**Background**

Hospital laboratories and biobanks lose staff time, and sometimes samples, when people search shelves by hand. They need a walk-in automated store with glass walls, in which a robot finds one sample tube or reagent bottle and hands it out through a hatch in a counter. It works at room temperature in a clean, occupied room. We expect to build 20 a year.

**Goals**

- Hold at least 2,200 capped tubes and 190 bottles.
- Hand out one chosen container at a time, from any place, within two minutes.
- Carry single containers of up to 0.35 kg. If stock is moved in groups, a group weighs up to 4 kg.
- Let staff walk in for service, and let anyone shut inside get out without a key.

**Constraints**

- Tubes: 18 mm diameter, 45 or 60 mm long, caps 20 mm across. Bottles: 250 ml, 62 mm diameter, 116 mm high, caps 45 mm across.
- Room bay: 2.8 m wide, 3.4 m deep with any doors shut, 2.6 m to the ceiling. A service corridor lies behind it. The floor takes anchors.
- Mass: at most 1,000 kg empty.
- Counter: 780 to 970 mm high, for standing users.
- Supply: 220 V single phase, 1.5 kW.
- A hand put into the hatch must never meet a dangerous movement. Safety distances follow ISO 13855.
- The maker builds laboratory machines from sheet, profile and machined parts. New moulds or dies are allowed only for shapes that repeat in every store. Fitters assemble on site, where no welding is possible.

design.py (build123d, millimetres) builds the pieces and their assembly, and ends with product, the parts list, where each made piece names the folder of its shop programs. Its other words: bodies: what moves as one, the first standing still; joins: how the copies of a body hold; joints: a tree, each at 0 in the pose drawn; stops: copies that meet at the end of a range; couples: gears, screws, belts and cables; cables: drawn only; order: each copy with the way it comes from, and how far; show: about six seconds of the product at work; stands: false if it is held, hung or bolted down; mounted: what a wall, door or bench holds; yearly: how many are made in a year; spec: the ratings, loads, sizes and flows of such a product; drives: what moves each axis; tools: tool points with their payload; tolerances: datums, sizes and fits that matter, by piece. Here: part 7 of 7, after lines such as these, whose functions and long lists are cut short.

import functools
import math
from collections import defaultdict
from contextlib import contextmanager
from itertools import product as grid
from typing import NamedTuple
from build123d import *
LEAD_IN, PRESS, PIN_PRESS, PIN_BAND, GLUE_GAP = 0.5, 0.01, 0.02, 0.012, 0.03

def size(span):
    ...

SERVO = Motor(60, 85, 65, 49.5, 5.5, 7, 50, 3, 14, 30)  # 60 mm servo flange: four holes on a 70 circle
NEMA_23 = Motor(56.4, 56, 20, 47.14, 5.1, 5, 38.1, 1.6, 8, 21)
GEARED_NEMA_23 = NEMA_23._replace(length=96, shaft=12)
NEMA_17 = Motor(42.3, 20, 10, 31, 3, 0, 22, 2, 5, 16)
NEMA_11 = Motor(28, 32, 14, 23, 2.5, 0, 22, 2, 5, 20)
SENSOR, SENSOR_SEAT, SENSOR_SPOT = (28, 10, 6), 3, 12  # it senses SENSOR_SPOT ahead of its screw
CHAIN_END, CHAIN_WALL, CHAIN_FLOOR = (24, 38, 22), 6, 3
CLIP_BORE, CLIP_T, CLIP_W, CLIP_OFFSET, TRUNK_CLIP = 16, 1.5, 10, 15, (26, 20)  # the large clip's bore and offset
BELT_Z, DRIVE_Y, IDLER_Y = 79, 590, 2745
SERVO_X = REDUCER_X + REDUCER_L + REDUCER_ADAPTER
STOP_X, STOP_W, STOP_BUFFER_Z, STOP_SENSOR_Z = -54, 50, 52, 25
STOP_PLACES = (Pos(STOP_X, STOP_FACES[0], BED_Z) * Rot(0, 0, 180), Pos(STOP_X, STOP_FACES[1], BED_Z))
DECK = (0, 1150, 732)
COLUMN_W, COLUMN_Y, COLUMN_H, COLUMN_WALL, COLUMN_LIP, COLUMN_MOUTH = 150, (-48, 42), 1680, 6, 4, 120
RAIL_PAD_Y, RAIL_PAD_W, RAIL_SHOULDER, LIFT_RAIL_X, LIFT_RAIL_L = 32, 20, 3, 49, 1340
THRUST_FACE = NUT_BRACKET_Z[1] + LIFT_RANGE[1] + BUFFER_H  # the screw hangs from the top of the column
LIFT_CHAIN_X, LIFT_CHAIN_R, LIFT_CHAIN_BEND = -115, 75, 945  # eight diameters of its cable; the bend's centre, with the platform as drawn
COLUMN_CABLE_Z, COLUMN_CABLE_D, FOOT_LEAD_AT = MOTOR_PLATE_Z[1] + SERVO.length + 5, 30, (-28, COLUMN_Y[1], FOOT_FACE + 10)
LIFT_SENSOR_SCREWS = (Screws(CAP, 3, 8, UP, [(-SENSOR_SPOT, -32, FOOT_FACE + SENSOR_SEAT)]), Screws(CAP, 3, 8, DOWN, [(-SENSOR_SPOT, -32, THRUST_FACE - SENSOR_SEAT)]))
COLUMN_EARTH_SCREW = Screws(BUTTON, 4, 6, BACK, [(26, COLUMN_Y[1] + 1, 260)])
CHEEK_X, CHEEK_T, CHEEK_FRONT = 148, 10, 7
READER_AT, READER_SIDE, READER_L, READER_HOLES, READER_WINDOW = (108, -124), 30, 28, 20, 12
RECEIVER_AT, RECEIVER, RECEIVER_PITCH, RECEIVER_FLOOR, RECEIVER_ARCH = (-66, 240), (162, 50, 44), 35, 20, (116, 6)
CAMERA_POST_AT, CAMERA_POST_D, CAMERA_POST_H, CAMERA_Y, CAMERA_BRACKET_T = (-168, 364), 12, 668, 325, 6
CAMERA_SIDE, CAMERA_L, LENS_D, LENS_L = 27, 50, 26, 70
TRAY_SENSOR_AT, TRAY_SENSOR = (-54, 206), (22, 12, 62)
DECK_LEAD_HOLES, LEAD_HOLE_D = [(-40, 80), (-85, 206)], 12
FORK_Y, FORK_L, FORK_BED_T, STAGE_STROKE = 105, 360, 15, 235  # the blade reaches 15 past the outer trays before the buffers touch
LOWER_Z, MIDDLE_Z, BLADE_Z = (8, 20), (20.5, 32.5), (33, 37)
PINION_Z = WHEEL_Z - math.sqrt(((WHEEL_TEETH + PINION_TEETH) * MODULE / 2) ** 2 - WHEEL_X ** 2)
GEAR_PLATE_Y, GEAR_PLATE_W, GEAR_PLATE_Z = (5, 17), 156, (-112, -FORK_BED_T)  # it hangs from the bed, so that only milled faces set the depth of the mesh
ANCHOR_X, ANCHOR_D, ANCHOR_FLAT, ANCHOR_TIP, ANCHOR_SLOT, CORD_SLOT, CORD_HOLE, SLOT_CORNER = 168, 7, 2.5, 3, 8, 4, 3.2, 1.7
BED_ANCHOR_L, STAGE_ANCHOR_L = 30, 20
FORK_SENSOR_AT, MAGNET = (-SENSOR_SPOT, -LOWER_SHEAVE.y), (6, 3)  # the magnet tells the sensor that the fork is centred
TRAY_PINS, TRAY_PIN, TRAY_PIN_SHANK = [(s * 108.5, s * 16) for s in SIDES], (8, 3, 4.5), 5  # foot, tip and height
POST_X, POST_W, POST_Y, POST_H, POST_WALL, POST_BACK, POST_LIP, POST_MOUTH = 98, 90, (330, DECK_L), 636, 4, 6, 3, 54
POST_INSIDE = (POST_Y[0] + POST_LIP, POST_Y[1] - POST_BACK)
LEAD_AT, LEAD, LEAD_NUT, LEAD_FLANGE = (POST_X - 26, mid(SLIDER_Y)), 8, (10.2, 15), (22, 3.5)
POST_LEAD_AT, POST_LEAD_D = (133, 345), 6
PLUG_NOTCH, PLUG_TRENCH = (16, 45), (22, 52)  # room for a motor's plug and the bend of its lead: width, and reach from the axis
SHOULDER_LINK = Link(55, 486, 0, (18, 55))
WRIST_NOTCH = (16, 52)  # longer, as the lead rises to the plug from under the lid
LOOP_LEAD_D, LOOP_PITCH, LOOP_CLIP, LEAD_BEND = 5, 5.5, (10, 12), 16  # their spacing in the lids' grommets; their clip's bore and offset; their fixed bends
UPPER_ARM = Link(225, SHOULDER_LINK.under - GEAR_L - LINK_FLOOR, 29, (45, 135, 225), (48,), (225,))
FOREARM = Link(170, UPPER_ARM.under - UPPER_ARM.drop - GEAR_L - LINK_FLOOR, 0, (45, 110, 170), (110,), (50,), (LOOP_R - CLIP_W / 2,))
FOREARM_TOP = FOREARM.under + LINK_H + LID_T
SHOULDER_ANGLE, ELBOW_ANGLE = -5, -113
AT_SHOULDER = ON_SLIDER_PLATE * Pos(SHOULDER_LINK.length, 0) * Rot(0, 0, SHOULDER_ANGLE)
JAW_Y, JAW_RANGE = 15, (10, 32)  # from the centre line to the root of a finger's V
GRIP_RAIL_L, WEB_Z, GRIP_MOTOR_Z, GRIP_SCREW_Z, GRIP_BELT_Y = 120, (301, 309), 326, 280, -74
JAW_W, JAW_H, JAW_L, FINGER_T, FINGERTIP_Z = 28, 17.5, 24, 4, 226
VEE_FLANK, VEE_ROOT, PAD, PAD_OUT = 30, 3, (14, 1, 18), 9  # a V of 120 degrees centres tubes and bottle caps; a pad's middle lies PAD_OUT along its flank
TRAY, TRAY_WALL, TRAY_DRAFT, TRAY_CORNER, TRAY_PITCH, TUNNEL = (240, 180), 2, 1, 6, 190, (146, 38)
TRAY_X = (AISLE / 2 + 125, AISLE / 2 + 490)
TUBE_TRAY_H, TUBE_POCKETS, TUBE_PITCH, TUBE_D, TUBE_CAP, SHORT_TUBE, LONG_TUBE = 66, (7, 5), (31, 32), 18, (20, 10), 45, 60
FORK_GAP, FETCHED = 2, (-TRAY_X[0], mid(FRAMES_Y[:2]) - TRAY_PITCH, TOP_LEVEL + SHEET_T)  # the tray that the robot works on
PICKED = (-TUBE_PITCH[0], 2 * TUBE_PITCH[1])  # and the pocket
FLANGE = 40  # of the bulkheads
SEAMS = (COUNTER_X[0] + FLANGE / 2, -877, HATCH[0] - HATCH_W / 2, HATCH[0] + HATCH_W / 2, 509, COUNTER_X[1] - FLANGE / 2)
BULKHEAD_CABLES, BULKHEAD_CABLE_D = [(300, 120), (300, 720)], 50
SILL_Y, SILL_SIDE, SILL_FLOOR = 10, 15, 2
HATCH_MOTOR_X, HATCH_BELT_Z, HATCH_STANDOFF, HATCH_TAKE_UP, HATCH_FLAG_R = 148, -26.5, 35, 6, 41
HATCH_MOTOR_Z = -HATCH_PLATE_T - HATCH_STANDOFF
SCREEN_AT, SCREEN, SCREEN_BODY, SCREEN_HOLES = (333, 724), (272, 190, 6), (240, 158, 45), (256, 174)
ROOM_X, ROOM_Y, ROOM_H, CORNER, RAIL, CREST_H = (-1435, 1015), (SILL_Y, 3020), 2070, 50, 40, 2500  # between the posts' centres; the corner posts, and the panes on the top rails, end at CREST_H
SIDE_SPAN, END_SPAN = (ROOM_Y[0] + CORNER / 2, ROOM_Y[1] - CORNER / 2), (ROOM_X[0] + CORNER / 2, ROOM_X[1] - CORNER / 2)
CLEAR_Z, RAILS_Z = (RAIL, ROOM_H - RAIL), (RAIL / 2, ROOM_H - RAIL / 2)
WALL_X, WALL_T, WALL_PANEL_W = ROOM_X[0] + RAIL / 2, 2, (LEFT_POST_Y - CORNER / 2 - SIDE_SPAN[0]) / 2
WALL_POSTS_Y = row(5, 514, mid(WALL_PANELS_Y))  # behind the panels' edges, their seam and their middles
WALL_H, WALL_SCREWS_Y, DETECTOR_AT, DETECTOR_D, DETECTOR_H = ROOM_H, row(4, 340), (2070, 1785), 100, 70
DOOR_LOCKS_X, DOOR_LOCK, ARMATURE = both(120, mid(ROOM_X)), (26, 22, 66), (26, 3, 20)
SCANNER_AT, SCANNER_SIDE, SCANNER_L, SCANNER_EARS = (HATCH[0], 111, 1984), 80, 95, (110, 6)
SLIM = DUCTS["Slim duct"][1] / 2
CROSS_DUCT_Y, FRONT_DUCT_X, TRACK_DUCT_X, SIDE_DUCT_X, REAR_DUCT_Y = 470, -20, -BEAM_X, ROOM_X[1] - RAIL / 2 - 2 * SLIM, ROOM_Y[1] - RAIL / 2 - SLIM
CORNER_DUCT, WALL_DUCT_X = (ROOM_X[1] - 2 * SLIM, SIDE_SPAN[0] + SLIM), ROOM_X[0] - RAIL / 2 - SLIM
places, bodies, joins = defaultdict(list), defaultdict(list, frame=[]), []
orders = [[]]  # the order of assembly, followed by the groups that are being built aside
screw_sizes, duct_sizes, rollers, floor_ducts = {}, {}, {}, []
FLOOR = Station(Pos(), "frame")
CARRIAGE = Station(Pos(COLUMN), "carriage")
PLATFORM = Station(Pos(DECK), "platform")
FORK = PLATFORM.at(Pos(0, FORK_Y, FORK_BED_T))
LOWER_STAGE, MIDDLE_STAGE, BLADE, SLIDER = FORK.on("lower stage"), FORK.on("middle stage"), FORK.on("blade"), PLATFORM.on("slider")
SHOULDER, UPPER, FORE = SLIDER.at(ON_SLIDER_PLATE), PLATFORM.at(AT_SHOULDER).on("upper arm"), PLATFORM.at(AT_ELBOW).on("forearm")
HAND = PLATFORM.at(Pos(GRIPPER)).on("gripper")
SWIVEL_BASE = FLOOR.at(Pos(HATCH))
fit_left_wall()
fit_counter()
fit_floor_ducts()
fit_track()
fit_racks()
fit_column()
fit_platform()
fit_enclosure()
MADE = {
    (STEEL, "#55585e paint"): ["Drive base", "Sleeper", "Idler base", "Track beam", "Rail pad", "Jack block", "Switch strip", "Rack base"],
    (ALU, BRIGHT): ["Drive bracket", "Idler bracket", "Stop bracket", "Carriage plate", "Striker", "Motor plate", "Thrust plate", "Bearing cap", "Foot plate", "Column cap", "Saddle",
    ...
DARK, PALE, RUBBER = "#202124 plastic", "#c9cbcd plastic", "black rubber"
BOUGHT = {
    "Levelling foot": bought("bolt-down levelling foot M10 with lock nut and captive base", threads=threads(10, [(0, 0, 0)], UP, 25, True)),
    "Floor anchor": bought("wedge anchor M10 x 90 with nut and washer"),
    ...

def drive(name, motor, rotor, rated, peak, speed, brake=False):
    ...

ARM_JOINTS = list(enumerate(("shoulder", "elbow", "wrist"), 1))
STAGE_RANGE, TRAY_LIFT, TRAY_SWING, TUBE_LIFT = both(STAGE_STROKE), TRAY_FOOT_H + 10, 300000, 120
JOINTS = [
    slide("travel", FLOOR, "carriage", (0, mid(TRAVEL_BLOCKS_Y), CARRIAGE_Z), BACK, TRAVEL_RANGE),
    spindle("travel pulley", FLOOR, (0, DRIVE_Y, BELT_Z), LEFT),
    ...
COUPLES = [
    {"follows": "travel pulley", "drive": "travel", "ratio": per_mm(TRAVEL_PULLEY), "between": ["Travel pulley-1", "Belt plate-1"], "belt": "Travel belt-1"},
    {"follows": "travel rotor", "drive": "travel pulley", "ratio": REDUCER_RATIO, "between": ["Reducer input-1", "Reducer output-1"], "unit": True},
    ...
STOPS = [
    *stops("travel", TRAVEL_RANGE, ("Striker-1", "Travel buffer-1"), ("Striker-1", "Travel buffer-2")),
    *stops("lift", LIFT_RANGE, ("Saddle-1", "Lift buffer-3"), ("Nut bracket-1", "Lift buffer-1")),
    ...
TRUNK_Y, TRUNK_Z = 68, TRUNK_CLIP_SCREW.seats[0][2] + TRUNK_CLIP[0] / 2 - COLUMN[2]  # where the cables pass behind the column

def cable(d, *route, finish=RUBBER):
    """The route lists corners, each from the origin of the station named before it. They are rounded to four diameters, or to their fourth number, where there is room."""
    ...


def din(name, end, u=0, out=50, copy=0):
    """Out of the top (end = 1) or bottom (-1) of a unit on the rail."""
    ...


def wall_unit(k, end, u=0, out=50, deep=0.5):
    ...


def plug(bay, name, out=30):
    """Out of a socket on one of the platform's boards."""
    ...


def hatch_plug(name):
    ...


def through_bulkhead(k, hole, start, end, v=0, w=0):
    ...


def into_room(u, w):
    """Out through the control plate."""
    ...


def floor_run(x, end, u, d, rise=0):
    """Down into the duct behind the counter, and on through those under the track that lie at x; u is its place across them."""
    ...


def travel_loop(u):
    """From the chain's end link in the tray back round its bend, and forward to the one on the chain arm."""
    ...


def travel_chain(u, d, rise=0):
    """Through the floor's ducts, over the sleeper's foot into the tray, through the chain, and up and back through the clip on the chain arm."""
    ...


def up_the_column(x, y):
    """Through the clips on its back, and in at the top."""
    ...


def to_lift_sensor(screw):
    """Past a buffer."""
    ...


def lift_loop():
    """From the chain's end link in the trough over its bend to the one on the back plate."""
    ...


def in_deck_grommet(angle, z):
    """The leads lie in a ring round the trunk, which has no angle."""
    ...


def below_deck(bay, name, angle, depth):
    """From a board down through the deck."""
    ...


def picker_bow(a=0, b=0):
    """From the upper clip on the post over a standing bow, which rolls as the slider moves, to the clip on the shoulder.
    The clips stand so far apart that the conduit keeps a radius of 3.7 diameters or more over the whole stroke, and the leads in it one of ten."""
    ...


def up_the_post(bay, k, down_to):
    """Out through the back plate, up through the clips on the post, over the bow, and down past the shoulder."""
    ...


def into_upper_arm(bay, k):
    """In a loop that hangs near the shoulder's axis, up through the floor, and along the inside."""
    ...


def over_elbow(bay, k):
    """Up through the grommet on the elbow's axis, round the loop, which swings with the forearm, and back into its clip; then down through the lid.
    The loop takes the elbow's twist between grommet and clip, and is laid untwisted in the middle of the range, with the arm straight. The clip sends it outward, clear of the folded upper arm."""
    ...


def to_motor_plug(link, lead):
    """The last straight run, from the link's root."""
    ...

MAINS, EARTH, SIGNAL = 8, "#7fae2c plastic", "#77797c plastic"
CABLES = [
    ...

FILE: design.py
    cable(4, FLOOR, *din("Safety controller", 1, -6, 110), (850, 300, 780), *through_bulkhead(5, 1, -40, CORNER_DUCT[0] - SEAMS[5] + FLANGE / 2), *[(*CORNER_DUCT, z) for z in (BULKHEAD_CABLES[1][1], CLEAR_Z[1] - 16)],
          *[(x, SILL_Y + RAIL / 2 + SLIM, RAILS_Z[1]) for x in (END_SPAN[1] - 10, -2)], *[(x, SCANNER_AT[1] - 25, SCANNER_AT[2] + 28) for x in (-2, SCANNER_AT[0] + SCANNER_SIDE / 2)]),
    cable(5, FLOOR, *din("Motor supply", 1, 0, 30), *din("Safety controller", 1, 13, 42)[::-1]),
    cable(5, FLOOR, *din("Safety controller", -1, 0, 50), *din("Terminal row", -1, -18, 72)[::-1]),
    cable(4, FLOOR, *[(x + s * DOOR_LOCK[0] / 2, ROOM_Y[1] - 31, ROOM_H - 10) for s, x in zip((1, -1), DOOR_LOCKS_X)]),
    cable(5, FLOOR, *din("Terminal row", 1, 0, 150), (800, 300, 797), *through_bulkhead(4, 1, 60, -50, 0, 10), *wall_unit(3, 1, 80, 250)[::-1]),
    cable(6, FLOOR, *din("Terminal row", 1, 15, 135), (800, 285, 780), *through_bulkhead(4, 1, 60, -50, -12, -8), *hatch_plug("bus in")[::-1]),
    # controller, screen, detector and hatch
    cable(6, FLOOR, *wall_unit(3, 1, 40), (370, 150, 600), (SCREEN_AT[0], 120, SCREEN_AT[1]), (SCREEN_AT[0], SCREEN_BODY[2], SCREEN_AT[1]), finish=SIGNAL),
    cable(4, FLOOR, *wall_unit(3, 1, -20), *hatch_plug("bus out")[::-1], finish=SIGNAL),
    cable(5, FLOOR, *wall_unit(3, -1, 80, 120), *through_bulkhead(4, 0, -40, 60, 12, 12), *wall_unit(1, -1, -12, 110, 0.3)[::-1], finish=SIGNAL),
    cable(5, FLOOR, *wall_unit(1, 1, 12, 25, 0.8), *wall_unit(2, 1, -12, 25, 0.8)[::-1], finish=SIGNAL),
    cable(4, FLOOR, *wall_unit(3, -1, -85, 80), *through_bulkhead(3, 0, 50, WALL_DUCT_X - SEAMS[3] + FLANGE / 2), *[(WALL_DUCT_X, y, RAILS_Z[0]) for y in (BULKHEAD_CABLES[0][0], WALL_POSTS_Y[-1])],
          (WALL_DUCT_X, WALL_POSTS_Y[-1], DETECTOR_AT[1]), (WALL_DUCT_X, *DETECTOR_AT), (WALL_X + WALL_T, *DETECTOR_AT), finish=SIGNAL),
    cable(6, FLOOR, *hatch_plug("motor"), *through_bulkhead(3, 1, 60, -60), SWIVEL_BASE, (HATCH_MOTOR_X, 60, HATCH_MOTOR_Z - NEMA_23.length - 5), (HATCH_MOTOR_X, NEMA_23.side / 2, HATCH_MOTOR_Z - NEMA_23.length - 5)),
    cable(3, FLOOR, *hatch_plug("home"), *through_bulkhead(3, 1, 60, -60, 10, 10), SWIVEL_BASE, (-75, 80, -60), (-75, -55, -20), (-HATCH_FLAG_R, -55, -13), (-HATCH_FLAG_R, -SENSOR_SPOT - 10, -13), finish=SIGNAL),
    # track and column
    cable(9, FLOOR, *wall_unit(1, -1, 10, 130, 0.6), *through_bulkhead(4, 0, 60, -60, 0, -12), *into_room(12, -8), *[(SERVO_X + SERVO.length + 5, y, BELT_Z) for y in (515, DRIVE_Y - SERVO.side / 2)]),
    *[cable(3, FLOOR, *wall_unit(1, -1, 6 * k, 100, 0.85), *through_bulkhead(4, 0, 60, -60, -18, 4 * k), *into_room(-12, 12 - 4 * k), *floor_run(x, y, 21 - 4 * k, 3), FLOOR.at(place),
            (-20, -145, 2), (-20, -3, 2), (-20, -3, STOP_SENSOR_Z), (-10, -3, STOP_SENSOR_Z), finish=SIGNAL) for k, (place, x, y) in enumerate(zip(STOP_PLACES, (FRONT_DUCT_X, TRACK_DUCT_X), (825, 2440)))],
    cable(9, FLOOR, *wall_unit(2, -1, 0, 125, 0.6), *through_bulkhead(4, 0, 60, -60), *into_room(0, 0), *travel_chain(8, 9), *up_the_column(1.5, 51), (1.5, SERVO.side / 2, COLUMN_CABLE_Z)),

    cable(3, FLOOR, *wall_unit(2, -1, 12, 100, 0.85), *through_bulkhead(4, 0, 60, -60, -18, -4), *into_room(-17, 3), *travel_chain(1.5, 3), *up_the_column(-5, 51), (-5, RAIL_PAD_Y, COLUMN_CABLE_Z),
          (-20, RAIL_PAD_Y, COLUMN_CABLE_Z - 16), (FOOT_LEAD_AT[0], RAIL_PAD_Y + 2, COLUMN_CABLE_Z - 40), (FOOT_LEAD_AT[0], RAIL_PAD_Y + 2, THRUST_FACE - 14), *to_lift_sensor(LIFT_SENSOR_SCREWS[1]), finish=SIGNAL),
    cable(3, FLOOR, *wall_unit(2, -1, 18, 100, 0.85), *through_bulkhead(4, 0, 60, -60, -17, -8), *into_room(-18, -1), *travel_chain(0, 3, 3), CARRIAGE,
          *[(FOOT_LEAD_AT[0], TRUNK_Y, z) for z in (TRUNK_Z + 3, FOOT_LEAD_AT[2])], (FOOT_LEAD_AT[0], RAIL_PAD_Y - 2, FOOT_LEAD_AT[2]), *to_lift_sensor(LIFT_SENSOR_SCREWS[0]), finish=SIGNAL),
    cable(9, FLOOR, *din("Terminal row", -1, 10, 480), *through_bulkhead(4, 0, 60, -60, 13, -5), *into_room(-10, -10), *travel_chain(-8, 9), CARRIAGE, (*lift_loop()[1][:2], TRUNK_Z),
          *lift_loop(), (*lift_loop()[-1][:2], -80), (LIFT_CHAIN_X, 333, -80), *below_deck(4, "bus in", None, 80)[::-1]),
    cable(3, FLOOR, *din("Terminal row", -1, -8, 490), *through_bulkhead(4, 0, 60, -60, 10, -15), *into_room(-6, -18), *travel_chain(-1.5, 3), CARRIAGE, (COLUMN_EARTH_SCREW.seats[0][0], TRUNK_Y + 4, TRUNK_Z),
          (COLUMN_EARTH_SCREW.seats[0][0], COLUMN_Y[1] + 2, 210), tuple(Vector(COLUMN_EARTH_SCREW.seats[0]) + (0, 1, -14)), finish=EARTH),
    cable(CHAIN_END[2], FLOOR, *travel_loop(0), finish=DARK), cable(CHAIN_END[2], *lift_loop(), finish=DARK),
    # platform
    *[cable(6, PLATFORM, *plug(a, "bus out"), *plug(b, "bus in")[::-1]) for a, b in ((4, 3), (3, 5), (5, 0), (0, 1), (1, 2))],
    cable(5, PLATFORM, *below_deck(0, "motor", 235, 40), (60, 280, -40), FORK, *[(x, GEAR_PLATE_Y[1] + GEARED_NEMA_23.length + 5, PINION_Z) for x in (60, NEMA_23.side / 2)]),
    cable(5, PLATFORM, *below_deck(4, "motor", 82, 61), (LEAD_AT[0] - NEMA_17.side / 2, LEAD_AT[1], -61)),
    cable(3, PLATFORM, *below_deck(4, "brake", 110, 85), (LEAD_AT[0] - NEMA_17.side / 2 + 2, LEAD_AT[1], -85)),
    cable(3, PLATFORM, *below_deck(0, "home", 205, 22), (-132, 250, -20), (-132, DECK_LEAD_HOLES[0][1], -20), (*DECK_LEAD_HOLES[0], -20), (*DECK_LEAD_HOLES[0], FORK_BED_T + 4),
          FORK, (FORK_SENSOR_AT[0] - 10, FORK_SENSOR_AT[1], 4), finish=SIGNAL),
    cable(3, PLATFORM, *below_deck(0, "tray", 183, 25), (*DECK_LEAD_HOLES[1], -25), (*DECK_LEAD_HOLES[1], 15), (TRAY_SENSOR_AT[0] - TRAY_SENSOR[0] / 2, TRAY_SENSOR_AT[1], 15), finish=SIGNAL),
    cable(4, PLATFORM, *below_deck(2, "bus out", 272, 100), (READER_AT[0], 250, READER_AT[1]), (READER_AT[0], CHEEK_FRONT + READER_L, READER_AT[1]), finish=SIGNAL),
    cable(4, PLATFORM, *[(READER_AT[0] - 8, y, READER_AT[1]) for y in (CHEEK_FRONT + READER_L, 245)], in_deck_grommet(157, -108), in_deck_grommet(157, 138),
          (-30, 386, 138), (-150, 386, 138), (-151, 364, 215), (CAMERA_POST_AT[0], 354, 280), (CAMERA_POST_AT[0], 354, CAMERA_POST_H - 25), (CAMERA_POST_AT[0], CAMERA_Y + CAMERA_SIDE / 2, CAMERA_POST_H - 25)),
    cable(3, PLATFORM, *below_deck(4, "home", 132, 30), (40, 310, -30), (POST_LEAD_AT[0], 310, -30), (*POST_LEAD_AT, -30), (*POST_LEAD_AT, 490), (POST_LEAD_AT[0], POST_INSIDE[1] - 3, 520), (POST_X + 21, POST_INSIDE[1] - 3, 550), (POST_X + 21, POST_INSIDE[1] - 3, 570), finish=SIGNAL),
    # picker
    cable(5, *up_the_post(2, 3, 465), SHOULDER, (8, 44, 465), (8, 44, 528), *to_motor_plug(SHOULDER_LINK, 16)),
    cable(5, *into_upper_arm(1, 0), (UPPER_ARM.length - PLUG_TRENCH[1] - 5, 0, UPPER_ARM.under + 18), *to_motor_plug(UPPER_ARM, 11)),
    # the wrist's and the gripper's leads are grey robot cable for torsion, rated +-360 degrees a metre
    cable(LOOP_LEAD_D, *over_elbow(5, 1), (FOREARM.length - WRIST_NOTCH[1], LOOP_PITCH / 2, FOREARM_TOP - LEAD_BEND), *to_motor_plug(FOREARM, 10), finish=SIGNAL),
    cable(LOOP_LEAD_D, *over_elbow(3, 2), (FOREARM.floor_holes[0] + 1, -2, FOREARM_TOP - LEAD_BEND, LEAD_BEND), (FOREARM.floor_holes[0], -2, 362),
          HAND, (75, 45, 362, 40), (0, 48, 375), (0, 45, GRIP_MOTOR_Z), (0, NEMA_11.length + NEMA_11.tail - GRIP_RAIL_L / 2, GRIP_MOTOR_Z), finish=SIGNAL),
    cable(CLIP_BORE - 1, *picker_bow(), finish=SIGNAL),  # the corrugated conduit that keeps the bow upright
]


def arm_over(x, y):
    """The joint values that bring the gripper over a point of the deck, with its length across the aisle, clear of the hood."""
    reach, a, b = Vector(x, y) - AT_SHOULDER.position, UPPER_ARM.length, FOREARM.length
    bend = -math.acos((reach.length ** 2 - a ** 2 - b ** 2) / (2 * a * b))
    shoulder = math.degrees(math.atan2(reach.X, -reach.Y) - math.atan2(b * math.sin(bend), a + b * math.cos(bend))) - SHOULDER_ANGLE
    elbow = math.degrees(bend) - ELBOW_ANGLE
    return {"shoulder": shoulder, "elbow": elbow, "wrist": -90 - shoulder - elbow}


OVER_SHELF = FETCHED[2] + FORK_GAP - LOWER_Z[0] - FORK_BED_T - DECK[2]
UNDER_TRAY = FETCHED[2] + TUNNEL[1] - BLADE_Z[1] - FORK_BED_T - DECK[2]
AT_POCKET = FORK_BED_T + BLADE_Z[1] + TRAY_WALL + SHORT_TUBE - TUBE_CAP[1] - FINGERTIP_Z
SHOW = [
    {"move": {"travel": FETCHED[1] - DECK[1] - FORK_Y, "lift": OVER_SHELF, "stroke": 60, **arm_over(RECEIVER_AT[0] - RECEIVER_PITCH, RECEIVER_AT[1])}, "seconds": 1.3},
    {"move": {"fork": -TRAY_X[0] / 3}, "seconds": 0.8},
    {"move": {"lift": UNDER_TRAY}, "seconds": 0.1},
    {"move": {"lift": UNDER_TRAY + TRAY_LIFT, "tray.slide": TRAY_LIFT}, "seconds": 0.2},
    {"move": {"fork": 0, "tray.turn": math.degrees(TRAY_X[0] / TRAY_SWING), **arm_over(PICKED[0], FORK_Y + PICKED[1])}, "seconds": 0.8},
    {"move": {"stroke": AT_POCKET}, "seconds": 1},
    {"move": {"grip": (TUBE_CAP[0] / 2 + PAD[1]) / math.cos(math.radians(VEE_FLANK)) - JAW_Y}, "seconds": 0.3},
    {"move": {"stroke": AT_POCKET + TUBE_LIFT, "tube": TUBE_LIFT}, "seconds": 0.6},
    {"move": {"hatch": 180}, "seconds": 1.3},
]

product = {
    "name": "Automated sample tube storage system with a column robot",
    "yearly": 20,
    "pieces": {**{name: {"folder": name.lower().replace(" ", "_"), "material": material, "finish": finish} for (material, finish), names in MADE.items() for name in names}, **BOUGHT},
    "bodies": {**bodies, "frame": []},
    "joins": joins,
    "joints": JOINTS,
    "couples": COUPLES,
    "stops": STOPS,
    "drives": [  # the peaks are set by the drives' current limits; the fork's figures hold at the lower stage, and the blade has a third of the force at three times the speed
        drive("travel", "Travel servo-1", "Travel rotor-1", 480, 1100, 500, brake=True),
        drive("lift", "Lift servo-1", "Lift rotor-1", 700, 2000, 250, brake=True),
        drive("fork", "Fork motor-1", "Fork rotor-1", 260, 340, 70),
        drive("stroke", "Stroke motor-1", "Lead screw-1", 90, 200, 100, brake=True),
        *[drive(name, f"Joint motor-{k}", f"Joint rotor-{k}", 2.5, 4, 90) for k, name in ARM_JOINTS],
        drive("grip", "Grip motor-1", "Grip rotor-1", 30, 55, 20),
        drive("hatch", "Stepper-1", "Stepper rotor-1", 3, 5, 60),
    ],
    "tools": [{"on": "Blade-1", "at": BLADE.point((0, 0, BLADE_Z[1])), "payload_kg": 4}, {"on": "Finger-1", "at": HAND.point((0, 0, FINGERTIP_Z + PAD[2] / 2)), "payload_kg": 0.35}],
    # Rails: 220 V 7 A from the inlet, by way of isolator, breaker and filter, to both supplies and both servo drives.
    # 24 V 5 A (logic supply, never switched): controller, screen, detector, safety controller, hatch scanner, zone switch, door locks, code reader, camera, and the logic of all seven boards with their encoders.
    # 24 V 10 A (motor supply): two branches from the terminal row, with the logic rail (fused at 2 A) and the CAN pair beside them. The boards chop up to 2 A into a motor's coils.
    # Travel servo, encoder and brake: drive 1, by one lead. Lift servo, encoder and brake: drive 2, through the travel chain. Each drive reads the two limit sensors of its axis.
    # First branch, through two relay outputs of the safety controller, fused at 3 A: the board on the control plate (hatch motor, encoder, home sensor).
    # Second branch, through two contactors in series and both chains, fused at 6.3 A: the six boards on the platform, then the code reader, and from its second port the camera.
    # With all six motors running it draws 4.6 A (fork 1.2, stroke and brake 1, the others 0.6), in cores of 0.75 mm2 on 5 A contacts: two for the motors' supply, three for ground.
    # Those boards: fork (motor, encoder, centre and tray sensors), stroke (motor, encoder, brake, home sensor), and shoulder, elbow, wrist and grip (motor, encoder).
    # All encoders are absolute and answer on a terminated RS-485 pair. Each stepper has a hybrid lead, in which the encoder's cores have a shield and, at the board, a plug of their own.
    # Both stop buttons, the door switches and the hatch scanner go to the safety controller. With no delay and without the computer, it takes the torque off both servo drives
    # on two channels and drops both contactors, whose mirror contacts it reads back; the three spring brakes close.
    # The scanner's field lies 20 behind the glass, reaches down to the counter and the resting swivel, and 100 past the opening's sides and top: nothing reaches round it, and the screen is outside it.
    # The robot stands 0.2 s after a hand enters it, the sinking lift last, for which ISO 13855 asks 500 mm. Until the carriage covers the zone switch,
    # no pose of the arm comes within 520 of the field. While it is covered, both drives are held to a safely limited 50 mm/s, and run on 6 mm at most.
    # Robot and swivel are enabled in turn, so the swivel, which pushes with 21 N at most, crosses the field only while the robot has no torque.
    # After a hand has stopped the robot, the reset button on the counter starts it again. After a door or a stop button, only the key switch outside the doors does; whoever goes in takes its key along.
    # Earth: from the inlet to the rail's earth terminal, the control plate and the switch front; from that terminal to both bulkheads of the mains bay, the right top, the track and the column.
    "cables": CABLES,
    "order": orders[0],
    "show": SHOW,
    "tolerances": {
        "together": [["Deck", "Fork bed"], *[["Column", plate] for plate in ("Foot plate", "Thrust plate", "Motor plate")]],
        **{name: {"features": [{"at": [0, (d + PIN_PRESS) / 2, z], "size": [0, PIN_BAND]}]}  # so that every pin is tight in its H7 hole
           for name, d, z in (("Bed anchor", ANCHOR_D, -BED_ANCHOR_L / 2), ("Stage anchor", ANCHOR_D, -STAGE_ANCHOR_L / 2), ("Tray pin", TRAY_PIN_SHANK, -size(BLADE_Z) / 2))},
    },
    "stands": False,
    # The feet of the track and the racks are anchored to the floor, and six ducts are stuck to it. Bulkheads and sills are held by anchors and brackets that come with the building
    "mounted": [f"{name}-{k + 1}" for name in ("Levelling foot", "Floor anchor", "Bulkhead", "Rear sill") for k in range(len(places[name]))] + ["Left rail-1", "Right rail-1", *floor_ducts],
    "spec": {"grams": 877000, "volts": 220, "watts": 1500},
}
